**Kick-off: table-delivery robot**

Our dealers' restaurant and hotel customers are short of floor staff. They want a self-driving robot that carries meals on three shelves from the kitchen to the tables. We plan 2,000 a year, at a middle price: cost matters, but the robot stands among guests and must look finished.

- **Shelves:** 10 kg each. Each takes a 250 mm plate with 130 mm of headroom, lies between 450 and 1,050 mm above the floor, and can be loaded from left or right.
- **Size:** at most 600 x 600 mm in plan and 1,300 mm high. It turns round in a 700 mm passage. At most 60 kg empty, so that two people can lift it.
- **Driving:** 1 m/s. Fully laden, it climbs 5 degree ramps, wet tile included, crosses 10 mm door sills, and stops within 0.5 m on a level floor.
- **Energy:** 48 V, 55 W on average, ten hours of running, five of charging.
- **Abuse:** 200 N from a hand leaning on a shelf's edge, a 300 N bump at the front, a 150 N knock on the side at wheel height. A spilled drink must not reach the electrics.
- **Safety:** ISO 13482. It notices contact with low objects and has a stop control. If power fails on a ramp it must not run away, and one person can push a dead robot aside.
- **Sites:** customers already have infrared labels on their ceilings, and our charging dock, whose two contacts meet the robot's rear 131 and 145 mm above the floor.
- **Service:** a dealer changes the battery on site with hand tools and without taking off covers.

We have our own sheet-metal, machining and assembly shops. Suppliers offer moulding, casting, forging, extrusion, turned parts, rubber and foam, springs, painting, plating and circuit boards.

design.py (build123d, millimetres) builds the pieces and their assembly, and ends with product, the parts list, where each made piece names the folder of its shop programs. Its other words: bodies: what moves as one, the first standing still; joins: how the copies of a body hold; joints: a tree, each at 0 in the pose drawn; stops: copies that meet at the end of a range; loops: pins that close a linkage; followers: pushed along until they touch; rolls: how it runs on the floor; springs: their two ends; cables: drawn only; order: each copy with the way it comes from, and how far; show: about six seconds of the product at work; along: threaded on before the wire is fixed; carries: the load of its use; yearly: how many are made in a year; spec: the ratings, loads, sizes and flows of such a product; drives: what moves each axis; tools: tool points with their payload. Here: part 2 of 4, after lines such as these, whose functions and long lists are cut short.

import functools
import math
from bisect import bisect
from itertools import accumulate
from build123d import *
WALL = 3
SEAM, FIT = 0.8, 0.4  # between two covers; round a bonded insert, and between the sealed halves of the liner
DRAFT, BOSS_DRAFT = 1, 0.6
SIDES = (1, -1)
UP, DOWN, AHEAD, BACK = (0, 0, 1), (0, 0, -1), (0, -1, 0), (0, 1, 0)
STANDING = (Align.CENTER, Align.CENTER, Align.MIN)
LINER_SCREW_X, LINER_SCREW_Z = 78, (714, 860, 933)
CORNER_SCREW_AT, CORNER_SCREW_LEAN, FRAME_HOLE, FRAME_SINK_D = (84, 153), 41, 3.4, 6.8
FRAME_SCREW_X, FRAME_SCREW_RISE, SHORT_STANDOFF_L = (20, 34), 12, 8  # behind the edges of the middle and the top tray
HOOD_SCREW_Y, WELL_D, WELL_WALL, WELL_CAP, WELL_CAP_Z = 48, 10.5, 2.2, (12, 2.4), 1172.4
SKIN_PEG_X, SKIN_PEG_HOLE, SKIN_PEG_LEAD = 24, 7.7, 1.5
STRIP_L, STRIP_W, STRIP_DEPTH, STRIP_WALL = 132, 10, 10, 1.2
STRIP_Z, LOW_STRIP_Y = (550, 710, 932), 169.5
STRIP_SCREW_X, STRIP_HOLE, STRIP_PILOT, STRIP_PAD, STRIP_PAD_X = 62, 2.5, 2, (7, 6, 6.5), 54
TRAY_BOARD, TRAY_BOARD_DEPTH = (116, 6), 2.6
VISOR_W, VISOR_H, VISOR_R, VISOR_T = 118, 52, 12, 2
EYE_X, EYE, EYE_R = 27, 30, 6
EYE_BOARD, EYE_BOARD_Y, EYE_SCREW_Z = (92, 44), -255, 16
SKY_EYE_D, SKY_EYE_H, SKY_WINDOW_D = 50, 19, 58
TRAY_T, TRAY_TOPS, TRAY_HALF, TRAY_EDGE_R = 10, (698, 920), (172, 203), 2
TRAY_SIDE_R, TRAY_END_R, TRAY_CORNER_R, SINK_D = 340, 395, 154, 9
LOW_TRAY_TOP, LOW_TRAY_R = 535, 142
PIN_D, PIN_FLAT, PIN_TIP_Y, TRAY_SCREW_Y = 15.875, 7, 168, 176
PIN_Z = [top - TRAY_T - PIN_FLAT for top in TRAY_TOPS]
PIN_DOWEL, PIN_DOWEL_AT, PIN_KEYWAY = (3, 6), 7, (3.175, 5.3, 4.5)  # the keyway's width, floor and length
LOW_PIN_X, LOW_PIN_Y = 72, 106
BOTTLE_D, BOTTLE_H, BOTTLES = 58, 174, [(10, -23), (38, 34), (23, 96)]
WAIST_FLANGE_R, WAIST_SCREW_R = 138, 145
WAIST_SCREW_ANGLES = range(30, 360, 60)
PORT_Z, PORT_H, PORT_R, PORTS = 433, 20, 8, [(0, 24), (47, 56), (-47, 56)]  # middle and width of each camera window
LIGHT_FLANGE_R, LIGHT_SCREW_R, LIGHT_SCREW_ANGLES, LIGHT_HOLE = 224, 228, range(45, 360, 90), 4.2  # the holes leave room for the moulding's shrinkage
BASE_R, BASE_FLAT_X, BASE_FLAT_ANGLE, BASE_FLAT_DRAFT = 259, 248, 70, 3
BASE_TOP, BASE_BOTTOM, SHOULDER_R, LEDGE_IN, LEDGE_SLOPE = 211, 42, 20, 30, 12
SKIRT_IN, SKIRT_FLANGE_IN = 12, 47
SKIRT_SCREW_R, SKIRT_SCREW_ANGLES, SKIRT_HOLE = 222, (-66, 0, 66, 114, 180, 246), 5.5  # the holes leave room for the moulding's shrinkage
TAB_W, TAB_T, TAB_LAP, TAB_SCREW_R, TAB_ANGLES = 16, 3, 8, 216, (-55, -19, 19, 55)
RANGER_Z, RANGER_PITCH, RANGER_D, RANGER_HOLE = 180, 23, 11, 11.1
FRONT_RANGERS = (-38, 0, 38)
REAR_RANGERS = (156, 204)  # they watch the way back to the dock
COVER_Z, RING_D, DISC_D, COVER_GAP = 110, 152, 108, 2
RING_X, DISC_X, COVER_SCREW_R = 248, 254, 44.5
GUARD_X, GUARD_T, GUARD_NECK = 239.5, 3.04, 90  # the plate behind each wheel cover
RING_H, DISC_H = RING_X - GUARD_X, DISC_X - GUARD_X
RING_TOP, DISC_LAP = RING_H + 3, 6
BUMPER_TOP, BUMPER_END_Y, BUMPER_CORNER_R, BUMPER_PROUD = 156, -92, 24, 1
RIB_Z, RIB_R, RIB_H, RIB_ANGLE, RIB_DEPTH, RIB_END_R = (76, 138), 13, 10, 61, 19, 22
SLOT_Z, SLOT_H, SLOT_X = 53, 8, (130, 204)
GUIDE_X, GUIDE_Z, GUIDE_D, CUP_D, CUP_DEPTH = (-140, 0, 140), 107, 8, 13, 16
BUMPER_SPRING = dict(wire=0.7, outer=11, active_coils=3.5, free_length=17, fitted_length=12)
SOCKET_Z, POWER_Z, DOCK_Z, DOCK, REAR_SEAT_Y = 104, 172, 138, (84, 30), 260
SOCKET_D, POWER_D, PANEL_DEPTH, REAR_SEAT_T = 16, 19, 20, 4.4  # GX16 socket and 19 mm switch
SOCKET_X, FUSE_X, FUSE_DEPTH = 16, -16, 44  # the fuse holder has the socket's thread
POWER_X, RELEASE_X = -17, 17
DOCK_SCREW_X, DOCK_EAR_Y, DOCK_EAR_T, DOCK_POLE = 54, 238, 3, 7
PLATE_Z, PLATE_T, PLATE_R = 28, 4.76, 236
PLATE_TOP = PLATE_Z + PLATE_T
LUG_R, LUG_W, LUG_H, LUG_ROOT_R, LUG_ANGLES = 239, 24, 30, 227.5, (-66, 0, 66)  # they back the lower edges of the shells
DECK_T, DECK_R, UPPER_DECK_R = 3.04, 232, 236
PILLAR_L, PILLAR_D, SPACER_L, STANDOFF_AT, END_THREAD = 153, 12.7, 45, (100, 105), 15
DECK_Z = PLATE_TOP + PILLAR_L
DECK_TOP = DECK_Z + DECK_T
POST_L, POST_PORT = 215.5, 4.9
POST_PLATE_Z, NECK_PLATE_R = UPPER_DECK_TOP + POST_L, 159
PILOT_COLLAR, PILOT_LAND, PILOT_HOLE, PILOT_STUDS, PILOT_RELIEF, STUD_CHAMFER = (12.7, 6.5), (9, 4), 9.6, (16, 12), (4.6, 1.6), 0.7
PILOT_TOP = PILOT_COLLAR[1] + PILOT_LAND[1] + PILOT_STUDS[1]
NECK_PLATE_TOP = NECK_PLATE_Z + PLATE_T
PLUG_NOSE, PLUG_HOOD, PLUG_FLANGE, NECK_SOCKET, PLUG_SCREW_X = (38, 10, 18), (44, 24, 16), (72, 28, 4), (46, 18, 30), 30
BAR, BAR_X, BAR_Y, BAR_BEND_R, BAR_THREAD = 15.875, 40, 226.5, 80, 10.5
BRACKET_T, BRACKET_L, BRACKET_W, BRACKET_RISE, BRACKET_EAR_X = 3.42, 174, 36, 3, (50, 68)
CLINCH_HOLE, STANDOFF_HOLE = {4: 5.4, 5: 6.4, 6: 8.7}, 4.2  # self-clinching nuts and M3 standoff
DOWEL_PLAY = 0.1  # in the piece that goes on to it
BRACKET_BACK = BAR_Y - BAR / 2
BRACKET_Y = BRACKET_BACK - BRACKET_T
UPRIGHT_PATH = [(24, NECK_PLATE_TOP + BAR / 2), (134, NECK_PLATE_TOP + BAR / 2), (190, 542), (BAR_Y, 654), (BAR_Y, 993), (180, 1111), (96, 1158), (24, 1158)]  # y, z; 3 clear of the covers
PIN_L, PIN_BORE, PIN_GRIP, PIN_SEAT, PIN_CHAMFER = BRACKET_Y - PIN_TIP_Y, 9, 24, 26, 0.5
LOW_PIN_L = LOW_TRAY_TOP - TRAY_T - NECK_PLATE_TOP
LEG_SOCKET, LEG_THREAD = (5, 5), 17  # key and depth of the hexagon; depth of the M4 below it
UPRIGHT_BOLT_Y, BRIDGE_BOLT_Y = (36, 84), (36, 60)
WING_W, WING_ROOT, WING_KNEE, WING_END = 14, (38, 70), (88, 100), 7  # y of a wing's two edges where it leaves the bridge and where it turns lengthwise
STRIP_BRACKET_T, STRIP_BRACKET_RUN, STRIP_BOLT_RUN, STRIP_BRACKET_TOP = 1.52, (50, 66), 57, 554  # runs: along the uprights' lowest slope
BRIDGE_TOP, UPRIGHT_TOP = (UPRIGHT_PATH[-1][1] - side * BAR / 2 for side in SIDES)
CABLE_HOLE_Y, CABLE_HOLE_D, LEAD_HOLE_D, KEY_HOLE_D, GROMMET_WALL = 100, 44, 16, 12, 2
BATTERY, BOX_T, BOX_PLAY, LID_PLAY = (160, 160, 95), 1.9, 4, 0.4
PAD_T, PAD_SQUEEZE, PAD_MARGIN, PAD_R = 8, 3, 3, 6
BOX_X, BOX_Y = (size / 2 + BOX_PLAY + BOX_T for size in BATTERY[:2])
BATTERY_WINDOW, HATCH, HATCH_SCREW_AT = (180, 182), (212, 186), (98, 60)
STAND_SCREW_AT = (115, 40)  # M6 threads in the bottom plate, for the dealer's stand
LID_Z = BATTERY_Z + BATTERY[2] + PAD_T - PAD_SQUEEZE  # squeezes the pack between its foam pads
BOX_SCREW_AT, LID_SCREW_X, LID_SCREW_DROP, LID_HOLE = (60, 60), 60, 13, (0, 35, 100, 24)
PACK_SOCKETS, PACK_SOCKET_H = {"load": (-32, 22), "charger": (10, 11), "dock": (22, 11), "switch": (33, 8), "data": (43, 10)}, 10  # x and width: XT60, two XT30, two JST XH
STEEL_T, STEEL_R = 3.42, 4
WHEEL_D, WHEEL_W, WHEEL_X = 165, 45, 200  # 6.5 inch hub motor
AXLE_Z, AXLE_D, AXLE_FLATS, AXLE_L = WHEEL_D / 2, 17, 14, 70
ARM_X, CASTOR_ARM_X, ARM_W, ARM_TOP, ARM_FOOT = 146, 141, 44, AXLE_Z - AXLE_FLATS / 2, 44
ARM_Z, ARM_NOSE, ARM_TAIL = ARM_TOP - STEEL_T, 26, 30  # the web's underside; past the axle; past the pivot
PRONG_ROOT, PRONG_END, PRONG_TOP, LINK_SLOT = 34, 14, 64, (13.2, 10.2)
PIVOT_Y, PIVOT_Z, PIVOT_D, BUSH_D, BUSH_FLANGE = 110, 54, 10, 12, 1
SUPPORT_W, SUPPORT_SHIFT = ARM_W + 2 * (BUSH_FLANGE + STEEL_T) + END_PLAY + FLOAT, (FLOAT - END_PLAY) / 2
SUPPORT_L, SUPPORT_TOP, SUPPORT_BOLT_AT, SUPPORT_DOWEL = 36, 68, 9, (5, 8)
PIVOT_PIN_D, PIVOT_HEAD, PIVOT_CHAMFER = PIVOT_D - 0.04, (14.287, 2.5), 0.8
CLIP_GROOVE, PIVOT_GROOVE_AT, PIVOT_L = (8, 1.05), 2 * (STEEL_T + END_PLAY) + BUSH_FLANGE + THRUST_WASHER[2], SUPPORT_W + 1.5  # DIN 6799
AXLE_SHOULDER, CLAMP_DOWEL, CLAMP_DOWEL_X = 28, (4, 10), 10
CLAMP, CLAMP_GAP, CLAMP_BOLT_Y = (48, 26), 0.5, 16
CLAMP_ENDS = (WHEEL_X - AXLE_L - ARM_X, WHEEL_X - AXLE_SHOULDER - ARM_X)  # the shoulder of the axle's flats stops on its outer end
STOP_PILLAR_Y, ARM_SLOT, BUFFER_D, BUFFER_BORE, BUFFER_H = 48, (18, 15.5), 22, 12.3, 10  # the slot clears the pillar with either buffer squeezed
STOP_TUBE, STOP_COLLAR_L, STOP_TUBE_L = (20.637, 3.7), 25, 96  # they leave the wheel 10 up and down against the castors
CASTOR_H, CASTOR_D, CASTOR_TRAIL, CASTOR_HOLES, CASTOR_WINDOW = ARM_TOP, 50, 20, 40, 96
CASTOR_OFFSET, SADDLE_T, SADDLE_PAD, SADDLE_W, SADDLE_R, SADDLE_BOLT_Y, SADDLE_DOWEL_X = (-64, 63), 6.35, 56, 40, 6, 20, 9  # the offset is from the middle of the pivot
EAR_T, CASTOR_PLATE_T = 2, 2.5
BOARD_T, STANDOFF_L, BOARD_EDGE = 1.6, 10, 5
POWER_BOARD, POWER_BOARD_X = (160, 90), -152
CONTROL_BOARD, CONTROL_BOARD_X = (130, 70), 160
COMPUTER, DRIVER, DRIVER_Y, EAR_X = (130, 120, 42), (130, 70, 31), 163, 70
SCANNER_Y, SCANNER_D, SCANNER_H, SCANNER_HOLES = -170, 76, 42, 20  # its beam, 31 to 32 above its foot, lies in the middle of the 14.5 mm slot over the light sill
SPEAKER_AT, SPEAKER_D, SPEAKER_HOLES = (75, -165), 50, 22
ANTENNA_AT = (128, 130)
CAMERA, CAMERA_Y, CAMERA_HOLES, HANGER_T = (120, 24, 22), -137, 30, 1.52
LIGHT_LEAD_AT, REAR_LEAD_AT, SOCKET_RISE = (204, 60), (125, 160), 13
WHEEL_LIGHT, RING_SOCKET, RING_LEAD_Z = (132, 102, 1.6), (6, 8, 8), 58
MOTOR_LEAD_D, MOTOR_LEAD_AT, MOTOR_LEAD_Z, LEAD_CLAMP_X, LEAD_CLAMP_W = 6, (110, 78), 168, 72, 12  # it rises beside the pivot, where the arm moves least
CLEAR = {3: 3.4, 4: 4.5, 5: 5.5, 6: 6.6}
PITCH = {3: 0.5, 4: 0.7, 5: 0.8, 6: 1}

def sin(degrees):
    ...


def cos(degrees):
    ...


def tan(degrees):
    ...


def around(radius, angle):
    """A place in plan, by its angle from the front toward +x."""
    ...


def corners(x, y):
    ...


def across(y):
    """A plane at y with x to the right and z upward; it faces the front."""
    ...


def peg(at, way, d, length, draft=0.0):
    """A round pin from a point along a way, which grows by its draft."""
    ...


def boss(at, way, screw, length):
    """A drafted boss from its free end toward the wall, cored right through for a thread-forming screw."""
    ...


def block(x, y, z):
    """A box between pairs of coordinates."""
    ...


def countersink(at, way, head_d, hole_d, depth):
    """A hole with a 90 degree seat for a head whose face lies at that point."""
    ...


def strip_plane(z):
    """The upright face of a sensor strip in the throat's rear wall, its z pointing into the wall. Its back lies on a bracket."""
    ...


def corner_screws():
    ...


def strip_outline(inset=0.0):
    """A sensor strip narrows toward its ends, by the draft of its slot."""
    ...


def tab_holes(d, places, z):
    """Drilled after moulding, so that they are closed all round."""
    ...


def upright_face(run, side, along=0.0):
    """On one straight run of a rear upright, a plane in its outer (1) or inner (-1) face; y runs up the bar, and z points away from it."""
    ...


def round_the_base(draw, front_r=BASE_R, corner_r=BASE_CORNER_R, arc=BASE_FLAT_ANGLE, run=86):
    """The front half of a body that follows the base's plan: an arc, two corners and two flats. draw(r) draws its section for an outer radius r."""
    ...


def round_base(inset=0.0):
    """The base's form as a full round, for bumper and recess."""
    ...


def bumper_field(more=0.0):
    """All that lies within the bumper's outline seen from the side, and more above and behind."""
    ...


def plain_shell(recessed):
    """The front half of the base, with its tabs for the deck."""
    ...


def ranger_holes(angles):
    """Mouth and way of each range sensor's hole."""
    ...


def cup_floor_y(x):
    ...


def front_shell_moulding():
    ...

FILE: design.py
def make_front_shell():
    with BuildPart() as shell:
        add(front_shell_moulding())
        add([peg(at, way, RANGER_HOLE, 6) for at, way in ranger_holes(FRONT_RANGERS)], mode=Mode.SUBTRACT)
        add(tab_holes(CLEAR[4], FRONT_TABS, DECK_TOP), mode=Mode.SUBTRACT)
    return shell.part


def rear_shell_moulding():
    with BuildPart() as shell:
        add(plain_shell(False).rotate(Axis.Z, 180))
        for x, z, d in ((SOCKET_X, SOCKET_Z, SOCKET_D), (FUSE_X, SOCKET_Z, SOCKET_D), (POWER_X, POWER_Z, POWER_D), (RELEASE_X, POWER_Z, POWER_D)):  # flat seats for socket, fuse and switches
            add(peg((x, REAR_SEAT_Y, z), AHEAD, d + 10, REAR_SEAT_T, 3))
            add([peg((x, REAR_SEAT_Y, z), AHEAD, d + 0.2, 10), peg((x, REAR_SEAT_Y - REAR_SEAT_T, z), AHEAD, d + 8, 5, 3)], mode=Mode.SUBTRACT)
        with BuildSketch(across(REAR_SEAT_Y)):  # window and bosses for the dock contacts
            with Locations((0, DOCK_Z)):
                RectangleRounded(DOCK[0] + 0.6, DOCK[1] + 0.6, 6)
        extrude(amount=15, mode=Mode.SUBTRACT)
        for side in SIDES:
            add(boss((side * DOCK_SCREW_X, DOCK_EAR_Y, DOCK_Z), (0, 1, 0), 3.5, 20) & round_base(WALL / 2))
    return shell.part


def make_rear_shell():
    with BuildPart() as shell:
        add(rear_shell_moulding())
        add([peg(at, way, RANGER_HOLE, 6) for at, way in ranger_holes(REAR_RANGERS)], mode=Mode.SUBTRACT)
        add(tab_holes(CLEAR[4], REAR_TABS, DECK_TOP), mode=Mode.SUBTRACT)
    return shell.part


def rib_section(crest, z, inset):
    """A round crest with drafted flanks, which reach into the wall."""
    r, flank = RIB_R - inset, 85
    lip = Vector(crest - RIB_R + r * cos(flank), r * sin(flank))
    root = Vector(crest - RIB_DEPTH, lip.Y + (lip.X - crest + RIB_DEPTH) / tan(flank))
    with BuildSketch() as section:
        with BuildLine():
            ThreePointArc((lip.X, z - lip.Y), (crest - inset, z), (lip.X, z + lip.Y))
            Polyline((lip.X, z + lip.Y), (root.X, z + root.Y), (root.X, z - root.Y), (lip.X, z - lip.Y))
        make_face()
    return section.face()


def bumper_ribs(inset=0.0):
    """Their ends run out along the mould's pull"""
    return [round_the_base(lambda crest: rib_section(crest, z, inset), BASE_R + BUMPER_PROUD + RIB_H, RIB_END_R, RIB_ANGLE, 30) for z in RIB_Z]


@functools.cache
def bumper_body(inset=0.0):
    return round_base(inset - BUMPER_PROUD).fuse(*bumper_ribs(inset))


def guide_post(x):
    """A post with four ribs, on whose ends its spring sits."""
    seat = cup_floor_y(x) - BUMPER_SPRING["fitted_length"]
    rib = Solid.make_loft([Wire.make_rect(2 + run / 40, 1.4 + run / 40, across(seat - run).shift_origin((x + 4.6, seat - run, GUIDE_Z))) for run in (0, 20)], ruled=True)
    ribs = [rib.rotate(Axis((x, 0, GUIDE_Z), (0, 1, 0)), turn) for turn in range(0, 360, 90)]
    return boss((x, cup_floor_y(x) + WALL, GUIDE_Z), (0, -1, 0), 3.5, 36).fuse(*ribs) & round_base(WALL / 2 - BUMPER_PROUD)


def make_bumper():
    with BuildPart() as bumper:
        add(bumper_body())
        add(bumper_body(WALL), mode=Mode.SUBTRACT)
        add(bumper_field(), mode=Mode.INTERSECT)
        with BuildSketch(across(-300)):
            with Locations([(side * sum(SLOT_X) / 2, SLOT_Z) for side in SIDES]):
                SlotOverall(SLOT_X[1] - SLOT_X[0], SLOT_H)
        extrude(amount=-200, mode=Mode.SUBTRACT)
        add([guide_post(x) for x in GUIDE_X])
    return bumper.part


def skirt_outline(radius, inset=0.0, deep=SKIRT_FLANGE_IN, top=BASE_BOTTOM - 1):
    r, low = radius - SKIRT_IN - inset, PLATE_Z - WALL + inset
    with BuildSketch() as outline:
        Polygon((radius - deep, low), (r - (BASE_BOTTOM - low) * tan(14), low), (r + (top - BASE_BOTTOM) * tan(14), top), (radius - deep, top), align=None)
        fillet(outline.vertices().group_by(Axis.Y)[0].sort_by(Axis.X)[-1], 5 - inset)
    return outline.face()


def skirt_body(inset=0.0, deep=SKIRT_FLANGE_IN, top=BASE_BOTTOM - 1):
    half = round_the_base(lambda radius: skirt_outline(radius, inset, deep, top)).split(Plane.XZ)
    return half.fuse(half.mirror(Plane.XZ))


def make_skirt():
    with BuildPart() as skirt:
        add(skirt_body())
        add(skirt_body(WALL, SKIRT_FLANGE_IN + 5, BASE_BOTTOM + 5), mode=Mode.SUBTRACT)
        with BuildSketch():  # room for the tyres and the castors
            RectangleRounded(2 * WHEEL_X + WHEEL_W + 7, 156, 5)
            with Locations(CASTORS):
                Circle(CASTOR_WINDOW / 2)
        extrude(amount=BASE_BOTTOM, mode=Mode.SUBTRACT)
        with Locations([(*around(SKIRT_SCREW_R, a), PLATE_Z) for a in SKIRT_SCREW_ANGLES]):
            Hole(SKIRT_HOLE / 2, depth=WALL)
    return skirt.part


def make_wheel_ring():
    """Built along z from the guard's face."""
    r, t = RING_D / 2, 2
    with BuildPart() as ring:
        with BuildSketch(Plane.XZ) as section:
            Polygon((r, 0), (r - 0.3, RING_H), (DISC_D / 2, RING_TOP), (DISC_D / 2 - DISC_LAP, RING_TOP), (DISC_D / 2 - DISC_LAP, RING_TOP - t), (DISC_D / 2, RING_TOP - t), (r - 0.3 - t, RING_H - t + 0.3), (r - t, 0), align=None)
            fillet(section.vertices().sort_by_distance((r, RING_H))[0], 2)
        revolve()
    return ring.part


def make_wheel_disc():
    r, low = DISC_D / 2, RING_TOP
    with BuildPart() as disc:
        with BuildSketch(Plane.XZ) as section:
            with BuildLine():
                Polyline((r - DISC_LAP, low), (r, low), (r, low + 1))
                Spline((r, low + 1), (r - 8, low + 2.6), (0, DISC_H + 1), tangents=[(-1, 0.5), (-1, 0)], tangent_scalars=(1, 1))
                Polyline((0, DISC_H + 1), (0, DISC_H - 1.5), (r - DISC_LAP, low))
            make_face()
        revolve()
        add([boss((*around(COVER_SCREW_R, a), 0), (0, 0, 1), 2.9, low + 1.5) for a in range(0, 360, 120)])
    return disc.part


def make_visor():
    with BuildPart() as visor:
        with BuildSketch():
            RectangleRounded(VISOR_W, VISOR_H, VISOR_R)
            with Locations([(side * EYE_X, 0) for side in SIDES]):
                RectangleRounded(EYE + FIT, EYE + FIT, EYE_R, mode=Mode.SUBTRACT)
        extrude(amount=VISOR_T)
    return visor.part


def make_eye():
    # A diffuser set flush in the visor
    with BuildPart() as eye:
        with BuildSketch():
            RectangleRounded(EYE, EYE, EYE_R)
        extrude(amount=VISOR_T)
    return eye.part


def make_sky_window():
    """Clear to infrared. It closes the hood over the ceiling camera, which touches neither"""
    with BuildPart() as window:
        with BuildSketch():
            Circle(SKY_WINDOW_D / 2)
        extrude(amount=VISOR_T)
    return window.part


def tray_screws(x, y, top):
    return [countersink((a, b, top), (0, 0, -1), SINK_D, CLEAR[4], TRAY_T) for a, b in corners(x, y)]


def make_tray():
    with BuildPart() as tray:
        with BuildSketch() as plan:
            Rectangle(2 * TRAY_HALF[0] + 2, 2 * TRAY_HALF[1] + 2)
            for way in SIDES:
                with Locations((way * (TRAY_HALF[0] - TRAY_SIDE_R), 0)):
                    Circle(TRAY_SIDE_R, mode=Mode.INTERSECT)
                with Locations((0, way * (TRAY_HALF[1] - TRAY_END_R))):
                    Circle(TRAY_END_R, mode=Mode.INTERSECT)
            fillet([v for v in plan.vertices() if abs(v.Y) > 1], TRAY_CORNER_R)
        extrude(amount=TRAY_T)
        fillet(tray.edges().group_by(Axis.Z)[-1], TRAY_EDGE_R)
        add(tray_screws(LINER_SCREW_X, TRAY_SCREW_Y, TRAY_T), mode=Mode.SUBTRACT)
    return tray.part


def make_low_tray():
    with BuildPart() as tray:
        with BuildSketch():
            Circle(LOW_TRAY_R)
        extrude(amount=TRAY_T)
        fillet(tray.edges().group_by(Axis.Z)[-1], TRAY_EDGE_R)
        add(tray_screws(LOW_PIN_X, LOW_PIN_Y, TRAY_T), mode=Mode.SUBTRACT)
    return tray.part


def make_sensor_strip():
    """A dark channel, open at the back, whose ledges carry the sensor board. Two screws draw it to its bracket, which presses the board home through two soft pads."""
    with BuildPart() as strip:
        extrude(strip_outline(), amount=STRIP_DEPTH, dir=(0, 0, 1), taper=BOSS_DRAFT)
        with BuildSketch(Plane.XY.offset(STRIP_DEPTH)):
            Rectangle(TRAY_BOARD[0] + 1, TRAY_BOARD[1] + 0.5)
        extrude(amount=TRAY_BOARD_DEPTH - STRIP_DEPTH, taper=BOSS_DRAFT, mode=Mode.SUBTRACT)
        with BuildSketch(Plane.XY.offset(TRAY_BOARD_DEPTH)):
            Rectangle(TRAY_BOARD[0] - 4, TRAY_BOARD[1] - 0.6)
        extrude(amount=STRIP_WALL - TRAY_BOARD_DEPTH, taper=DRAFT, mode=Mode.SUBTRACT)
        add([peg((side * STRIP_SCREW_X, 0, STRIP_DEPTH), DOWN, STRIP_PILOT, STRIP_DEPTH - STRIP_WALL, -BOSS_DRAFT) for side in SIDES], mode=Mode.SUBTRACT)
    return strip.part


def make_bottle():
    r = BOTTLE_D / 2
    with BuildPart() as bottle:
        with BuildSketch(Plane.XZ) as section:
            Polygon((0, 0), (r, 0), (r, 58), (r - 4, 72), (r, 86), (r, 146), (15, 152), (15, 158), (17, 158), (17, BOTTLE_H), (0, BOTTLE_H), align=None)
            fillet([v for v in section.vertices() if v.X > r - 5], 5)
        revolve()
    return bottle.part


def strip(points, thickness, inner_r):
    """The section of bent stock about a middle line, with one inside radius at every corner."""
    ways = [(Vector(b) - Vector(a)).normalized() for a, b in zip(points, points[1:])]
    pairs = list(zip(ways[:1] + ways, ways + ways[-1:]))
    mitres = [Vector(-(a.Y + b.Y), a.X + b.X) * (thickness / 2 / (1 + a.dot(b))) for a, b in pairs]
    left, right = ([Vector(p) + m * side for p, m in zip(points, mitres)] for side in SIDES)
    section = Face(Wire.make_polygon(left + right[::-1]))
    for (a, b), *both in list(zip(pairs, left, right))[1:-1]:
        for corner, radius in zip(both[:: 1 if a.cross(b).Z > 0 else -1], (inner_r, inner_r + thickness)):
            section = section.fillet_2d(radius, [section.vertices().sort_by_distance(corner)[0]])
    return section


def holes(d, places):
    """Round holes in the sketch at hand."""
    with Locations(list(places)):
        Circle(d / 2, mode=Mode.SUBTRACT)


def upright_holes(d, places, low=-300, high=300):
    return [peg((x, y, low), (0, 0, 1), d, high - low) for x, y in places]


def diagonal(x, y, at=(0, 0)):
    return [(at[0] + side * x, at[1] + side * y) for side in SIDES]


POSTS = corners(LOW_PIN_X, LOW_PIN_Y)  # under the low tray's legs
STOP_PILLARS = [(side * ARM_X, STOP_PILLAR_Y) for side in SIDES]
PILLARS = STOP_PILLARS + corners(*STANDOFF_AT)
ROCKERS = [(side, end, x) for end, x in zip(SIDES, (ARM_X, CASTOR_ARM_X)) for side in SIDES]  # the swing arms behind, the castor arms in front
CASTORS = [(side * (x + CASTOR_OFFSET[0]), end * (PIVOT_Y + CASTOR_OFFSET[1])) for side, end, x in ROCKERS]
CASTOR_BOLTS = [(x + u, y + v) for x, y in CASTORS for u, v in corners(CASTOR_HOLES / 2, CASTOR_HOLES / 2)]
SUPPORTS = [(side * (x + SUPPORT_SHIFT), end * PIVOT_Y) for side, end, x in ROCKERS]
SUPPORT_FEET, SUPPORT_DOWELS = ([place for at in SUPPORTS for place in diagonal(hand * SUPPORT_BOLT_AT, SUPPORT_BOLT_AT, at)] for hand in SIDES)
FRONT_TABS, REAR_TABS = ([around(TAB_SCREW_R, angle + half) for angle in TAB_ANGLES] for half in (0, 180))
TABS = FRONT_TABS + REAR_TABS
HOOD_SCREWS = corners(BAR_X, HOOD_SCREW_Y)
GUARD_FEET = corners(GUARD_X - 21, GUARD_NECK / 2 - 12)
SCANNER_FEET = [(x, SCANNER_Y + y) for x, y in corners(SCANNER_HOLES, SCANNER_HOLES)]
CABLE_HOLES = [(0, end * CABLE_HOLE_Y) for end in SIDES]
CASE_FEET = corners(EAR_X, COMPUTER[1] / 2 - 15) + [(x, DRIVER_Y + y) for x, y in corners(EAR_X, DRIVER[1] / 2 - 15)]
SPEAKERS = [(side * SPEAKER_AT[0], SPEAKER_AT[1]) for side in SIDES]
SPEAKER_FEET = [(x + side * SPEAKER_HOLES, y + side * SPEAKER_HOLES) for x, y in SPEAKERS for side in SIDES]
BOARD_FEET = [(at + y, x) for at, (length, width) in ((POWER_BOARD_X, POWER_BOARD), (CONTROL_BOARD_X, CONTROL_BOARD)) for x, y in corners(length / 2 - BOARD_EDGE, width / 2 - BOARD_EDGE)]
UPRIGHT_FEET, BRIDGE_FEET = ([place for y in rows for place in corners(BAR_X, y)] for rows in (UPRIGHT_BOLT_Y, BRIDGE_BOLT_Y))
CAMERA_BACK = CAMERA_Y + CAMERA[1] / 2
HANGER_FEET = [(side * (CAMERA_HOLES + 10), CAMERA_BACK + 16) for side in SIDES]
PLUG_FEET = [(side * PLUG_SCREW_X, 0) for side in SIDES]
WAIST_FEET = [around(WAIST_SCREW_R, a) for a in WAIST_SCREW_ANGLES]
SKY_EYE_FEET = [(side * 15, 0) for side in SIDES]
LEAD_HOLES = [(side * x, y) for x, y in (LIGHT_LEAD_AT, REAR_LEAD_AT) for side in SIDES]
LEAD_CLAMP_FEET = [(side * LEAD_CLAMP_X, MOTOR_LEAD_AT[1] - LEAD_CLAMP_W) for side in SIDES]


def make_bottom_plate():
    t, angles = PLATE_T, [angle + half for half in (0, 180) for angle in LUG_ANGLES]
    lug = Solid.extrude(Plane.YZ.offset(-LUG_W / 2) * strip([(LUG_ROOT_R - 1, t / 2), (LUG_R - t / 2, t / 2), (LUG_R - t / 2, LUG_H)], t, t), (LUG_W, 0, 0))
    with BuildPart() as plate:
        with BuildSketch():
            Circle(PLATE_R)
            with Locations([Rot(0, 0, angle) * Pos(0, LUG_ROOT_R + 10) for angle in angles]):
                Rectangle(PLATE_R, 20, mode=Mode.SUBTRACT)
            with Locations([(side * (WHEEL_X - WHEEL_W / 2 - 2 + 50), 0) for side in SIDES]):
                RectangleRounded(100, 158, 8, mode=Mode.SUBTRACT)
            RectangleRounded(*BATTERY_WINDOW, 5, mode=Mode.SUBTRACT)
            for x, y in CASTORS:
                SlotCenterPoint((1.5 * x, 1.5 * y), (x, y), CASTOR_WINDOW, mode=Mode.SUBTRACT)
            holes(CLEAR[6], PILLARS + SUPPORT_FEET)
            holes(SUPPORT_DOWEL[0], SUPPORT_DOWELS)
            holes(6, diagonal(*STAND_SCREW_AT))
            holes(4, corners(*HATCH_SCREW_AT) + [around(SKIRT_SCREW_R, a) for a in SKIRT_SCREW_ANGLES])
        extrude(amount=t)
        add([lug.rotate(Axis.Z, angle) for angle in angles])
    return plate.part


def make_battery_hatch():
    """Carries the battery box, which drops out through the bottom plate with it."""
    with BuildPart() as hatch:
        with BuildSketch():
            RectangleRounded(*HATCH, 8)
            holes(CLEAR[4], corners(*HATCH_SCREW_AT))
            holes(3, corners(*BOX_SCREW_AT))
        extrude(amount=DECK_T)
    return hatch.part


def make_lower_deck():
    with BuildPart() as deck:
        with BuildSketch():
            Circle(DECK_R)
            with Locations([(x, y + math.copysign(TAB_LAP + 41, y)) for x, y in TABS]):
                RectangleRounded(TAB_W + 8, 80, 2, mode=Mode.SUBTRACT)
            holes(CABLE_HOLE_D, CABLE_HOLES)
            holes(LEAD_HOLE_D, LEAD_HOLES)
            holes(CLEAR[6], PILLARS)
            holes(4, LEAD_CLAMP_FEET)
            holes(CLEAR[3], SCANNER_FEET)
            holes(CLINCH_HOLE[4], TABS + GUARD_FEET)
        extrude(amount=DECK_T)
    return deck.part


def make_upper_deck():
    with BuildPart() as deck:
        with BuildSketch():
            Circle(UPPER_DECK_R)
            holes(CABLE_HOLE_D, CABLE_HOLES)
            holes(SPEAKER_D - 8, SPEAKERS)
            holes(LEAD_HOLE_D, LEAD_HOLES)
            holes(KEY_HOLE_D, TABS + GUARD_FEET)  # a key reaches the screws of the shells and guards through them
            holes(CLEAR[6], corners(*STANDOFF_AT) + POSTS + [ANTENNA_AT])
            holes(STANDOFF_HOLE, BOARD_FEET)
            holes(3, CASE_FEET + SPEAKER_FEET + [around(LIGHT_SCREW_R, a) for a in LIGHT_SCREW_ANGLES])
        extrude(amount=DECK_T)
    return deck.part


def make_post_plate():
    """The top of the base. It carries the waist, the depth camera and the socket for the hoop."""
    with BuildPart() as plate:
        with BuildSketch():
            Circle(NECK_PLATE_R)
            RectangleRounded(NECK_SOCKET[0] + 2, NECK_SOCKET[1] + 2, 2, mode=Mode.SUBTRACT)
            holes(CLEAR[6], POSTS)
            holes(4, HANGER_FEET + WAIST_FEET)
            holes(3, PLUG_FEET)
        extrude(amount=PLATE_T)
    return plate.part


def make_neck_plate():
    """The hoop's floor and drip plate: plug, legs and bolts close all its holes, and a spill runs off its edge, outside the gasket and over the waist."""
    with BuildPart() as plate:
        with BuildSketch():
            Circle(NECK_PLATE_R)
            RectangleRounded(PLUG_NOSE[0] + 2, PLUG_NOSE[1] + 2, 2, mode=Mode.SUBTRACT)
            holes(PILOT_HOLE, POSTS)
            holes(CLEAR[6], UPRIGHT_FEET)
            holes(3, PLUG_FEET)
        extrude(amount=PLATE_T)
    return plate.part


def wing_seat(end):
    """The top of a left wing of the bridge, where its standoff begins; z points to the liner."""
    (x, y), (at, way) = CORNER_SCREW_AT, corner_screws()[end < 0]
    return Plane(at + way * (WALL + FIT + STANDOFF_L), x_dir=(1, 0, 0), z_dir=-way)


def make_top_bridge():
    """Four wings reach round the uprights, and are bent down to hold the liner's corners."""
    t, half, (x, _) = DECK_T, WING_W / 2, CORNER_SCREW_AT
    seat = wing_seat(1).offset(t / 2).origin - (0, 0, BRIDGE_TOP - t)
    knee, tip = seat.Y - (t / 2 - seat.Z) / tan(CORNER_SCREW_LEAN), seat + Vector(0, cos(CORNER_SCREW_LEAN), -sin(CORNER_SCREW_LEAN)) * WING_END
    with BuildPart() as bridge:
        with BuildSketch():
            Polygon((0, 0), (BAR_X + 10, 0), (BAR_X + 10, WING_ROOT[0]), (x + half, WING_KNEE[0]), (x + half, WING_KNEE[1]), (x - half, WING_KNEE[1]), (BAR_X + 10, WING_ROOT[1]), (0, WING_ROOT[1]), align=None)
        extrude(amount=t)
        extrude(Plane.YZ.offset(x) * strip([(WING_KNEE[1], t / 2), (knee, t / 2), (tip.Y, tip.Z)], t, t), amount=half, both=True)
        add(peg(seat - wing_seat(1).z_dir * t, wing_seat(1).z_dir, STANDOFF_HOLE, 2 * t), mode=Mode.SUBTRACT)
        mirror(about=Plane.YZ)
        mirror(about=Plane.XZ)
        add(upright_holes(CLEAR[3], SKY_EYE_FEET) + [countersink((x, y, 0), UP, SINK_D, CLEAR[4], t) for x, y in BRIDGE_FEET], mode=Mode.SUBTRACT)
    return bridge.part


def make_tray_bracket():
    """One piece serves at both trays, front and rear; at the rear its ears carry a sensor strip."""
    (inner, outer), rise = BRACKET_EAR_X, STRIP_Z[1] - PIN_Z[0]
    with BuildPart() as bracket:
        with BuildSketch():
            with Locations((0, BRACKET_RISE)):
                RectangleRounded(BRACKET_L, BRACKET_W, 4)
            with Locations([(side * (inner + outer) / 2, rise / 2) for side in SIDES]):
                RectangleRounded(outer - inner, rise + STRIP_W, 3)
            holes(CLEAR[5], [(side * BAR_X, 0) for side in SIDES])
            holes(CLINCH_HOLE[5], [(side * LINER_SCREW_X, 0) for side in SIDES])
            holes(PIN_DOWEL[0], [(side * LINER_SCREW_X, PIN_DOWEL_AT) for side in SIDES])
            holes(SKIN_PEG_HOLE, [(side * SKIN_PEG_X, 0) for side in SIDES])
            holes(STANDOFF_HOLE, [(side * x, FRAME_SCREW_RISE) for side in SIDES for x in FRAME_SCREW_X])
            holes(STRIP_HOLE, [(side * STRIP_SCREW_X, rise) for side in SIDES])
        extrude(amount=BRACKET_T)
    return bracket.part


def make_strip_bracket():
    """Lies across the rear uprights, its underside on z = 0; two ears outside them stand up behind the lowest sensor strip."""
    t, slope, (start, end), (inner, outer) = STRIP_BRACKET_T, upright_face(1, -1, STRIP_BOLT_RUN), STRIP_BRACKET_RUN, BRACKET_EAR_X
    back = strip_plane(STRIP_Z[0]).offset(STRIP_DEPTH + t / 2)
    knee = back.intersect(Axis(slope.offset(t / 2).origin, slope.y_dir))
    knee, top, hole = (slope.to_local_coords(at) for at in (knee, Vector(0, knee.Y, STRIP_BRACKET_TOP), back.origin))
    way = (top - knee).cross(Vector(1, 0, 0)).normalized()
    with BuildPart() as bracket:
        extrude(Plane.YZ * strip([(start - STRIP_BOLT_RUN, t / 2), (knee.Y, knee.Z), (top.Y, top.Z)], t, t), amount=outer, both=True)
        add(block((-inner, inner), (end - STRIP_BOLT_RUN, 50), (0, 50)), mode=Mode.SUBTRACT)
        add(upright_holes(CLEAR[4], [(side * BAR_X, 0) for side in SIDES]), mode=Mode.SUBTRACT)
        add([peg(hole + (side * STRIP_SCREW_X, 0, 0) - way * t, way, STRIP_HOLE, 2 * t) for side in SIDES], mode=Mode.SUBTRACT)
    return bracket.part


def make_castor_saddle():
    """Its origin lies over the pivot of its arm, and it reaches in to the castor. Turned over, it serves on the other hand."""
    (x, y), pad, half = CASTOR_OFFSET, SADDLE_PAD / 2, SADDLE_W / 2
    with BuildPart() as saddle:
        with BuildSketch() as plan:
            Polygon((half, -ARM_TAIL), (half, y - pad), (x + pad, y + pad), (x - pad, y + pad), (x - pad, y - pad), (-half, half / 2), (-half, -ARM_TAIL), align=None)
            fillet(plan.vertices(), SADDLE_R)
            holes(CLEAR[6], diagonal(0, SADDLE_BOLT_Y))
            holes(CLAMP_DOWEL[0] + DOWEL_PLAY, diagonal(SADDLE_DOWEL_X, 0))
            holes(5, [(x + u, y + v) for u, v in corners(CASTOR_HOLES / 2, CASTOR_HOLES / 2)])
        extrude(amount=SADDLE_T / 2, both=True)
    return saddle.part

def make_pivot_support():
    t, wall, top = STEEL_T, (SUPPORT_W - STEEL_T) / 2, SUPPORT_TOP - PLATE_TOP
    with BuildPart() as support:
        extrude(Plane.XZ * strip([(-wall, top), (-wall, t / 2), (wall, t / 2), (wall, top)], t, STEEL_R), amount=SUPPORT_L / 2, both=True)
        fillet(support.edges().filter_by(Axis.X).group_by(Axis.Z)[-1], 10)
        add(peg((-SUPPORT_W, 0, PIVOT_Z - PLATE_TOP), (1, 0, 0), PIVOT_D, 2 * SUPPORT_W), mode=Mode.SUBTRACT)
        add(upright_holes(CLINCH_HOLE[6], diagonal(SUPPORT_BOLT_AT, SUPPORT_BOLT_AT)), mode=Mode.SUBTRACT)
        add(upright_holes(SUPPORT_DOWEL[0] + DOWEL_PLAY, diagonal(-SUPPORT_BOLT_AT, SUPPORT_BOLT_AT)), mode=Mode.SUBTRACT)
    return support.part


def cross_hole(y, d):
    return peg((-ARM_W, y, PIVOT_Z - ARM_Z), (1, 0, 0), d, 2 * ARM_W)


def rocker(nose):
    """A channel, open below, with its pivot and the seat of its saddle at +y; the underside of its web is z = 0, under the axle."""
    t, wall, foot = STEEL_T, (ARM_W - STEEL_T) / 2, ARM_FOOT - ARM_Z
    with BuildPart() as arm:
        extrude(across(-nose) * strip([(-wall, foot), (-wall, t / 2), (wall, t / 2), (wall, foot)], t, STEEL_R), amount=nose + PIVOT_Y + ARM_TAIL, dir=BACK)
        fillet(arm.edges().filter_by(Axis.X).group_by(Axis.Z)[0], 8)
        add(cross_hole(PIVOT_Y, BUSH_D), mode=Mode.SUBTRACT)
        add(upright_holes(CLINCH_HOLE[6], diagonal(0, SADDLE_BOLT_Y, (0, PIVOT_Y))) + upright_holes(CLAMP_DOWEL[0], diagonal(SADDLE_DOWEL_X, 0, (0, PIVOT_Y))), mode=Mode.SUBTRACT)
    return arm.part


def make_swing_arm():
    """The rear rocker. It carries the drive wheel, and under its axle the pin for the castor arm."""
    with BuildPart() as arm:
        add(rocker(ARM_NOSE))
        add(cross_hole(0, BUSH_D), mode=Mode.SUBTRACT)
        with BuildSketch():
            with Locations((0, STOP_PILLAR_Y)):
                SlotOverall(*ARM_SLOT, rotation=90)
            with Locations(diagonal(0, CLAMP_BOLT_Y)):
                Circle(CLINCH_HOLE[6] / 2)
            with Locations(diagonal(CLAMP_DOWEL_X, CLAMP_BOLT_Y)):
                Circle(CLAMP_DOWEL[0] / 2)
        extrude(amount=STEEL_T, mode=Mode.SUBTRACT)
    return arm.part


def make_castor_arm():
    """The front rocker. Its walls run on as two prongs, whose greased slots bear on the swing arm's pin."""
    with BuildPart() as arm:
        add(rocker(PRONG_END))
        with BuildSketch(Plane.YZ):
            with Locations((PRONG_ROOT, PRONG_TOP - ARM_Z)):
                RectangleRounded(2 * PRONG_ROOT, ARM_W, 3, align=(Align.MAX, Align.MIN))
            with Locations((0, PIVOT_Z - ARM_Z)):
                SlotOverall(*LINK_SLOT)
        extrude(amount=ARM_W, both=True, mode=Mode.SUBTRACT)
    return arm.part


def clamp_section():
    with BuildSketch() as section:
        Rectangle(*CLAMP, align=(Align.CENTER, Align.MIN))
        chamfer(section.vertices().group_by(Axis.Y)[-1], 1.5)
        Rectangle(AXLE_D + 0.2, 2 * (AXLE_FLATS - CLAMP_GAP), mode=Mode.SUBTRACT)
        chamfer([v for v in section.vertices().group_by(Axis.Y)[0] if abs(v.X) < AXLE_D], 0.8)
    return section.face()


def make_axle_clamp():
    """Bears on the axle's upper flat, and stays clear of the arm, so that its bolts squeeze."""
    with BuildPart() as clamp:
        extrude(Plane.YZ.offset(CLAMP_ENDS[0]) * clamp_section(), amount=CLAMP_ENDS[1] - CLAMP_ENDS[0], dir=(1, 0, 0))
        add(upright_holes(CLEAR[6], diagonal(0, CLAMP_BOLT_Y)), mode=Mode.SUBTRACT)
        add(upright_holes(CLAMP_DOWEL[0] + DOWEL_PLAY, diagonal(CLAMP_DOWEL_X, CLAMP_BOLT_Y)), mode=Mode.SUBTRACT)
    return clamp.part


def make_pivot_pin():
    with BuildPart() as pin:
        with Locations((0, 0, -PIVOT_HEAD[1])):
            Cylinder(PIVOT_HEAD[0] / 2, PIVOT_HEAD[1], align=STANDING)
        Cylinder(PIVOT_PIN_D / 2, PIVOT_L, align=STANDING)
        chamfer(pin.edges().group_by(Axis.Z)[-1], PIVOT_CHAMFER)
        add(sleeve(PIVOT_D + 1, *CLIP_GROOVE, PIVOT_GROOVE_AT), mode=Mode.SUBTRACT)
    return pin.part


def sleeve(outside, bore, height, z=0.0):
    return peg((0, 0, z), (0, 0, 1), outside, height) - peg((0, 0, z), (0, 0, 1), bore, height)


def make_ring(outside, bore, height):
    with BuildPart() as ring:
        Cylinder(outside / 2, height, align=STANDING)
        Hole(bore / 2)
    return ring.part


def make_spring(sizes):
    return make_ring(sizes["outer"], sizes["outer"] - 2 * sizes["wire"], sizes["fitted_length"])


def make_buffer():
    return make_ring(BUFFER_D, BUFFER_BORE, BUFFER_H)


def stop_sleeve(length):
    return make_ring(STOP_TUBE[0], STOP_TUBE[0] - 2 * STOP_TUBE[1], length)


def make_stop_collar():
    return stop_sleeve(STOP_COLLAR_L)


def make_stop_tube():
    return stop_sleeve(STOP_TUBE_L)


def tapped_ends(length):
    """An M6 thread in each end of a bar, with the tapping drill's run beyond it."""
    return [peg((0, 0, z), (0, 0, way), d, depth) for z, way in ((0, 1), (length, -1)) for d, depth in ((6, END_THREAD), (5, END_THREAD + 3))]


def make_pillar():
    with BuildPart() as pillar:
        Cylinder(PILLAR_D / 2, PILLAR_L, align=STANDING)
        add(tapped_ends(PILLAR_L), mode=Mode.SUBTRACT)
    return pillar.part


def post_outline():
    """20 x 20 profile with four 6 mm slots."""
    side = [(10, -9), (10, -3.1), (8.2, -3.1), (8.2, -5.5), (6.8, -5.5), (4.3, -3), (4.3, 3), (6.8, 5.5), (8.2, 5.5), (8.2, 3.1), (10, 3.1), (10, 9)]
    return [(round(x * cos(a) - y * sin(a), 2), round(x * sin(a) + y * cos(a), 2)) for a in range(0, 360, 90) for x, y in side]


def make_post():
    with BuildPart() as post:
        with BuildSketch():
            Polygon(*post_outline(), align=None)
            Circle(POST_PORT / 2, mode=Mode.SUBTRACT)
        extrude(amount=POST_L)
        add(tapped_ends(POST_L), mode=Mode.SUBTRACT)
    return post.part


def upright_feet():
    """Mouth and way of each M6 thread through an upright's foot."""
    return [((0, y, NECK_PLATE_TOP), UP) for y in UPRIGHT_BOLT_Y]


def upright_threads():
    """Mouth, way and size of the threads for the brackets, the bridge and the hood."""
    slope = upright_face(1, -1, STRIP_BOLT_RUN)
    return [(slope.origin, -slope.z_dir, 4), *[((0, BRACKET_BACK, z), BACK, 5) for z in PIN_Z], *[((0, y, BRIDGE_TOP), UP, 4) for y in BRIDGE_BOLT_Y], ((0, HOOD_SCREW_Y, UPRIGHT_TOP), DOWN, 4)]


def make_upright():
    with BuildPart() as upright:
        extrude(Plane.YZ * strip(UPRIGHT_PATH, BAR, BAR_BEND_R - BAR / 2), amount=BAR / 2, both=True)
        add([peg(at, way, 6, BAR) for at, way in upright_feet()], mode=Mode.SUBTRACT)
        add([peg(at, way, d, depth) for at, way, size in upright_threads() for d, depth in ((size, BAR_THREAD), (size - PITCH[size], BAR_THREAD + 2))], mode=Mode.SUBTRACT)
    return upright.part


def make_tray_pin():
    """Stands on its bracket at z = 0, where a dowel in its keyway clocks it; the tray lies on the flat at +y."""
    key_w, key_floor, key_l = PIN_KEYWAY
    with BuildPart() as pin:
        Cylinder(PIN_D / 2, PIN_L, align=STANDING)
        chamfer(pin.edges().group_by(Axis.Z)[-1], PIN_CHAMFER)
        with Locations((0, 0, PIN_L)):
            CounterBoreHole(CLEAR[5] / 2, PIN_BORE / 2, PIN_L - PIN_GRIP)
        add(block((-PIN_D, PIN_D), (PIN_FLAT, PIN_D), (PIN_L - PIN_SEAT, PIN_L)), mode=Mode.SUBTRACT)
        add(peg((0, -PIN_D, BRACKET_Y - TRAY_SCREW_Y), (0, 1, 0), 4, 2 * PIN_D), mode=Mode.SUBTRACT)  # tapped through both walls
        with BuildSketch(across(key_floor)):
            SlotOverall(2 * key_l, key_w, rotation=90)
        extrude(amount=-PIN_D, mode=Mode.SUBTRACT)
    return pin.part


def make_pilot():
    """Screws the post plate to a post. The neck plate drops over its land on to the collar, and a tray leg screws on to the upper stud."""
    (flats, collar), (land_d, land_h), (below, above) = PILOT_COLLAR, PILOT_LAND, PILOT_STUDS
    with BuildPart() as pilot:
        with BuildSketch():
            RegularPolygon(flats / 2, 6, major_radius=False)
        extrude(amount=collar)
        add(peg((0, 0, collar), UP, land_d, land_h))
        chamfer(pilot.edges().group_by(Axis.Z)[-1], STUD_CHAMFER)
        add(peg((0, 0, -below), UP, 6, below + PILOT_TOP))
        chamfer(pilot.edges().group_by(Axis.Z)[0] + pilot.edges().group_by(Axis.Z)[-1], STUD_CHAMFER)
        add([sleeve(7, *PILOT_RELIEF, z) for z in (-PILOT_RELIEF[1], collar + land_h)], mode=Mode.SUBTRACT)
    return pilot.part


def make_tray_leg():
    """It pins the foot of a skin, and is the nut that holds the neck plate on a pilot: with the four legs out, the hoop lifts off and unplugs itself."""
    key, socket = LEG_SOCKET
    with BuildPart() as leg:
        Cylinder(PIN_D / 2, LOW_PIN_L, align=STANDING)
        chamfer(leg.edges().filter_by(GeomType.CIRCLE), PIN_CHAMFER)
        add(tapped_ends(LOW_PIN_L)[:2], mode=Mode.SUBTRACT)
        add([peg((0, 0, LOW_PIN_L), DOWN, d, depth) for d, depth in ((4, LEG_THREAD), (4 - PITCH[4], LEG_THREAD + 3))], mode=Mode.SUBTRACT)
        with BuildSketch(Plane.XY.offset(LOW_PIN_L)):  # for a hexagon key
            RegularPolygon(key / 2, 6, major_radius=False)
        extrude(amount=-socket, mode=Mode.SUBTRACT)
    return leg.part


def make_battery_box():
    t, top = BOX_T, LID_Z - PLATE_Z - 4
    with BuildPart() as box:
        for plane, half, length in ((Plane.XZ, BOX_X, BOX_Y), (Plane.YZ, BOX_Y, BOX_X)):
            extrude(plane * strip([(t / 2 - half, top), (t / 2 - half, t / 2), (half - t / 2, t / 2), (half - t / 2, top)], t, t), amount=length - 4 * t, both=True)
        add(upright_holes(CLEAR[3], corners(*BOX_SCREW_AT)), mode=Mode.SUBTRACT)
        add([peg((side * LID_SCREW_X, -100, LID_Z - LID_SCREW_DROP - PLATE_Z), (0, 1, 0), CLINCH_HOLE[4], 200) for side in SIDES], mode=Mode.SUBTRACT)
    return box.part


def make_battery_lid():
    """Its four flanges cover the cut edges of the box."""
    t, drop = BOX_T, -LID_SCREW_DROP - 8
    with BuildPart() as lid:
        for plane, wall, length in ((Plane.XZ, BOX_X + LID_PLAY + t / 2, BOX_Y), (Plane.YZ, BOX_Y + t / 2, BOX_X)):
            extrude(plane * strip([(-wall, drop), (-wall, t / 2), (wall, t / 2), (wall, drop)], t, t), amount=length - 4 * t, both=True)
        with BuildSketch():
            with Locations(LID_HOLE[:2]):
                RectangleRounded(*LID_HOLE[2:], 6)
        extrude(amount=t, mode=Mode.SUBTRACT)
        add([peg((side * LID_SCREW_X, -100, -LID_SCREW_DROP), (0, 1, 0), CLEAR[4], 200) for side in SIDES], mode=Mode.SUBTRACT)
    return lid.part


def make_battery_pad():
    with BuildPart() as pad:
        with BuildSketch():
            RectangleRounded(BATTERY[0] - 2 * PAD_MARGIN, BATTERY[1] - 2 * PAD_MARGIN, PAD_R)
            holes(14, corners(*BOX_SCREW_AT))
            with Locations(LID_HOLE[:2]):
                RectangleRounded(*LID_HOLE[2:], PAD_R, mode=Mode.SUBTRACT)
        extrude(amount=PAD_T)
    return pad.part


def make_wheel_guard():
    """Its outer face is z = 0, centred on the cover; the foot at +y is folded inward."""
    t, top = GUARD_T, DECK_TOP - COVER_Z + GUARD_T / 2
    with BuildPart() as guard:
        extrude(Plane.YZ * strip([(0, -t / 2), (top, -t / 2), (top, -30)], t, t), amount=GUARD_NECK / 2, both=True)
        with BuildSketch():
            Circle(RING_D / 2 + 1)
            Rectangle(200, 2 * (COVER_Z - BASE_BOTTOM), mode=Mode.INTERSECT)
        extrude(amount=-t)
        add(upright_holes(CLEAR[3], (around(COVER_SCREW_R, a) for a in range(0, 360, 120)), -5, 5), mode=Mode.SUBTRACT)
        add(upright_holes(KEY_HOLE_D, [(0, RING_LEAD_Z)], -5, 5), mode=Mode.SUBTRACT)
        add([peg((side * GUARD_FEET[0][1], top - 5, GUARD_FEET[0][0] - GUARD_X), (0, 1, 0), CLEAR[4], 10) for side in SIDES], mode=Mode.SUBTRACT)
    return guard.part


def make_camera_hanger():
    """Its top face is z = 0, its front face y = 0."""
    t = HANGER_T
    with BuildPart() as hanger:
        extrude(Plane.YZ * strip([(24, -t / 2), (t / 2, -t / 2), (t / 2, PORT_Z - POST_PLATE_Z - 9)], t, t), amount=CAMERA_HOLES + 20, both=True)
        add(upright_holes(CLEAR[4], [(x, y - CAMERA_BACK) for x, y in HANGER_FEET]), mode=Mode.SUBTRACT)
        add([peg((side * CAMERA_HOLES, -1, PORT_Z - POST_PLATE_Z), (0, 1, 0), CLEAR[3], 5) for side in SIDES], mode=Mode.SUBTRACT)
    return hanger.part


def bare_board(size, hole_d=None, places=()):
    with BuildPart() as board:
        with BuildSketch():
            RectangleRounded(*size, min(3, size[1] / 6))
            if places:
                holes(hole_d, places)
        extrude(amount=BOARD_T)
    return board.part


def board_holes(size):
    return corners(size[0] / 2 - BOARD_EDGE, size[1] / 2 - BOARD_EDGE)


def make_power_board():
    return bare_board(POWER_BOARD, 3.2, board_holes(POWER_BOARD))


def make_control_board():
    return bare_board(CONTROL_BOARD, 3.2, board_holes(CONTROL_BOARD))


def make_eye_board():
    return bare_board(EYE_BOARD, 2.7, [(0, way * EYE_SCREW_Z) for way in SIDES])


def make_tray_board():
    return bare_board(TRAY_BOARD)


# Bought units, drawn to their outsides; the hub motor also shows its parts. Its z points outboard.
MOTOR_BEARING_Z = (-21, 9)  # 6003: 17 x 35 x 10
MOTOR_SLOTS, MOTOR_POLES, MOTOR_STACK, MOTOR_BORE, MOTOR_DRUM = 27, 30, 22, 106, 132


def make_motor_stator():
    with BuildPart() as stator:
        add(peg((0, 0, -AXLE_L), (0, 0, 1), AXLE_D, AXLE_L + 19))
        chamfer(stator.edges().group_by(Axis.Z)[0], 0.8)
        add([block((-10, 10), (way * AXLE_FLATS / 2, way * 10), (-AXLE_L, -AXLE_SHOULDER)) for way in SIDES], mode=Mode.SUBTRACT)
        Cylinder(11, 2 * MOTOR_BEARING_Z[1] - 0.2)
        Cylinder(33, 4)
        with BuildSketch():
            Circle(MOTOR_BORE / 2)
            Circle(31, mode=Mode.SUBTRACT)
            with PolarLocations(43.5, MOTOR_SLOTS):
                Rectangle(14, 5, mode=Mode.SUBTRACT)
        extrude(amount=MOTOR_STACK / 2, both=True)
        add(peg((0, 0, -AXLE_L), (0, 0, 1), 8, 20), mode=Mode.SUBTRACT)
    return stator.part


def make_motor_winding():
    with BuildPart() as winding:
        with BuildSketch():
            with PolarLocations(43.5, MOTOR_SLOTS):
                Rectangle(13, 4.4)
        extrude(amount=MOTOR_STACK / 2, both=True)
        add([sleeve(102, 72, 4, z) for z in (MOTOR_STACK / 2, -MOTOR_STACK / 2 - 4)])
    return winding.part


def make_motor_magnets():
    with BuildPart() as magnets:
        with BuildSketch():
            Circle(MOTOR_BORE / 2 + 4)
            Circle(MOTOR_BORE / 2 + 0.6, mode=Mode.SUBTRACT)
            with PolarLocations(MOTOR_BORE / 2 + 1, MOTOR_POLES):
                Rectangle(4, 1.2, mode=Mode.SUBTRACT)
        extrude(amount=MOTOR_STACK / 2, both=True)
    return magnets.part


def make_motor_drum():
    half = WHEEL_W / 2
    with BuildPart() as drum:
        with BuildSketch(Plane.XZ):
            Polygon((0, half), (MOTOR_DRUM / 2, half), (MOTOR_DRUM / 2, 4 - half), (MOTOR_BORE / 2 + 4, 4 - half), (MOTOR_BORE / 2 + 4, half - 4), (22, half - 4), (22, MOTOR_BEARING_Z[1]), (17.5, MOTOR_BEARING_Z[1]), (17.5, MOTOR_BEARING_Z[1] + 10), (14, MOTOR_BEARING_Z[1] + 10), (14, half - 2), (0, half - 2), align=None)
        revolve()
    return drum.part


def make_motor_cover():
    half = WHEEL_W / 2
    with BuildPart() as cover:
        with BuildSketch(Plane.XZ):
            Polygon((14, -half), (MOTOR_DRUM / 2, -half), (MOTOR_DRUM / 2, 4 - half), (22, 4 - half), (22, MOTOR_BEARING_Z[0] + 10), (17.5, MOTOR_BEARING_Z[0] + 10), (17.5, MOTOR_BEARING_Z[0]), (14, MOTOR_BEARING_Z[0]), align=None)
        revolve()
    return cover.part


def make_tyre():
    with BuildPart() as tyre:
        Cylinder(WHEEL_D / 2, WHEEL_W)
        fillet(tyre.edges().filter_by(GeomType.CIRCLE), 8)
        Hole(MOTOR_DRUM / 2)
        add([sleeve(WHEEL_D + 2, WHEEL_D - 4, 2, z - 1) for z in (-7, 7)], mode=Mode.SUBTRACT)
    return tyre.part


def make_castor_plate():
    with BuildPart() as plate:
        with BuildSketch():
            RectangleRounded(CASTOR_HOLES + 12, CASTOR_HOLES + 12, 5)
            holes(CLEAR[5], corners(CASTOR_HOLES / 2, CASTOR_HOLES / 2))
        extrude(amount=-CASTOR_PLATE_T)
        add([peg((0, 0, z), (0, 0, -1), d, h) for z, d, h in ((-CASTOR_PLATE_T, 32, 4), (-6.5, 10, 2.6), (-9.1, 18, 2))])
    return plate.part


def make_castor_fork():
    axle = CASTOR_D / 2 - CASTOR_H
    with BuildPart() as fork:
        with BuildSketch(Plane.YZ):
            Polygon((-12, -9), (CASTOR_TRAIL - 6, axle - 5), (CASTOR_TRAIL + 7, axle - 5), (CASTOR_TRAIL + 7, axle + 6), (12, -9), align=None)
        extrude(amount=13, both=True)
        extrude(Plane.YZ * Face.make_rect(200, 200), amount=11, both=True, mode=Mode.SUBTRACT)
        add(sleeve(36, 10.1, 2.5, -9.03))
        add(peg((-15, CASTOR_TRAIL, axle), (1, 0, 0), 6, 30))
    return fork.part


def make_castor_wheel():
    with BuildPart() as wheel:
        Cylinder(CASTOR_D / 2, 20)
        fillet(wheel.edges().filter_by(GeomType.CIRCLE), 4)
        Cylinder(7, 21.8)
        Hole(3.03)
    return wheel.part


def make_bush():
    with BuildPart() as bush:
        add([sleeve(18, PIVOT_D + 0.03, BUSH_FLANGE), sleeve(BUSH_D + 0.06, PIVOT_D + 0.03, 3, -3)])
    return bush.part


def make_spacer():
    with BuildPart() as spacer:
        with BuildSketch():
            RegularPolygon(5, 6, major_radius=False)
        extrude(amount=SPACER_L)
        add(peg((0, 0, 0), (0, 0, -1), 6, 12))
        add(peg((0, 0, SPACER_L), (0, 0, -1), 6, 14), mode=Mode.SUBTRACT)
    return spacer.part


def make_grommet(hole_d, plate_t):
    """A snap bushing: its barb, slit into four fingers, springs out under the plate."""
    r, bore = hole_d / 2 - 0.1, hole_d / 2 - GROMMET_WALL
    with BuildPart() as grommet:
        with BuildSketch(Plane.XZ):
            Polygon((bore, plate_t + 1.5), (r + 2, plate_t + 1.5), (r + 2, plate_t), (r, plate_t), (r, -0.2), (r + 0.6, -0.2), (r - 0.4, -3), (r - 0.8, -3), (r - 0.8, plate_t), (bore, plate_t), align=None)
        revolve()
        add([block((-r - 1, r + 1), (-1, 1), (-3, plate_t)).rotate(Axis.Z, turn) for turn in (0, 90)], mode=Mode.SUBTRACT)
    return grommet.part


def make_lead_clamp():
    """It hangs from z = 0, and the lead snaps into it from below."""
    w, drop = LEAD_CLAMP_W, DECK_Z - MOTOR_LEAD_Z
    with BuildPart() as clamp:
        add([block((-w / 2, w / 2), (-w / 2, w / 2), (-drop - MOTOR_LEAD_D, 0)), block((-w / 2, w / 2), (-1.5 * w, 0), (-EAR_T, 0))])
        add([peg((-w, 0, -drop), (1, 0, 0), MOTOR_LEAD_D, 2 * w), block((-w, w), (-2, 2), (-2 * drop, -drop)), *upright_holes(CLEAR[4], [(0, -w)])], mode=Mode.SUBTRACT)
    return clamp.part


def make_wheel_light():
    """Its socket stands out at the back, through the guard."""
    with BuildPart() as light:
        add(make_ring(*WHEEL_LIGHT))
        with Locations((0, RING_LEAD_Z, -RING_SOCKET[2])):
            Box(*RING_SOCKET, align=STANDING)
    return light.part


def make_well_cap():
    d, height = WELL_CAP
    with BuildPart() as cap:
        Cylinder((d + FIT) / 2, height, align=STANDING)
        chamfer(cap.edges().group_by(Axis.Z)[0], 0.5)
    return cap.part


def make_strip_pad():
    with BuildPart() as pad:
        Box(*STRIP_PAD, align=STANDING)
    return pad.part


def make_battery():
    with BuildPart() as battery:
        Box(*BATTERY, align=STANDING)
        fillet(battery.edges(), 4)
        for x, width in PACK_SOCKETS.values():
            with Locations((x, LID_HOLE[1], BATTERY[2])):
                Box(width, 10, PACK_SOCKET_H, align=STANDING)
    return battery.part


def make_fuse_holder():
    """Its head stands on z = 0; the cap with the fuse unscrews from outside."""
    with BuildPart() as holder:
        add([peg((0, 0, 0), DOWN, SOCKET_D, FUSE_DEPTH), peg((0, 0, 0), UP, SOCKET_D + 3, 2), peg((0, 0, 0), UP, SOCKET_D - 2, 5)])
        add(block((-5, 5), (-0.8, 0.8), (3.5, 5)), mode=Mode.SUBTRACT)
    return holder.part


def make_neck_plug():
    """Its flange seals on z = 0."""
    with BuildPart() as plug:
        with BuildSketch():
            RectangleRounded(*PLUG_FLANGE[:2], 4)
            holes(CLEAR[3], PLUG_FEET)
        extrude(amount=PLUG_FLANGE[2])
        Box(*PLUG_HOOD, align=STANDING)
        with Locations((0, 0, -PLUG_NOSE[2])):
            Box(*PLUG_NOSE, align=STANDING)
        chamfer(plug.edges().group_by(Axis.Z)[0], 1.5)
    return plug.part


def make_neck_socket():
    """Its ears bear on z = 0, and its mouth stands up through the post plate."""
    length, width, height = NECK_SOCKET
    mouth = PLATE_T + 3
    with BuildPart() as socket:
        with BuildSketch():
            RectangleRounded(PLUG_FLANGE[0], width, 3)
            holes(CLEAR[3], PLUG_FEET)
        extrude(amount=-EAR_T)
        with Locations((0, 0, mouth - height)):
            Box(length, width, height, align=STANDING)
        with Locations((0, 0, mouth)):
            Box(PLUG_NOSE[0] + FIT, PLUG_NOSE[1] + FIT, 22, mode=Mode.SUBTRACT)
    return socket.part


def make_finned_case(size):
    """Computer or wheel driver: a case with fins, two screw ears, rows of sockets and a supply inlet."""
    length, width, height = size
    with BuildPart() as case:
        with BuildSketch():
            RectangleRounded(2 * EAR_X + 12, width, 3)
            holes(CLEAR[3], corners(EAR_X, width / 2 - 15))
        extrude(amount=EAR_T)
        Box(length, width, height, align=STANDING)
        with Locations((0, 0, height)), GridLocations(8, 0, 15, 1):
            Box(5, width, 16, mode=Mode.SUBTRACT)
        with Locations((0, 0, SOCKET_RISE)), GridLocations(18, width, 6, 2):
            Box(13, 2, 8)
        with Locations((-length / 2, 0, SOCKET_RISE)):
            Box(2, 16, 10)
    return case.part


def make_scanner():
    with BuildPart() as scanner:
        Cylinder(SCANNER_D / 2, 22, align=STANDING)
        Cylinder(SCANNER_D / 2 - 2, SCANNER_H, align=STANDING)
        fillet(scanner.edges().group_by(Axis.Z)[-1], 4)
        add(upright_holes(3, corners(SCANNER_HOLES, SCANNER_HOLES), 0, 8), mode=Mode.SUBTRACT)
    return scanner.part
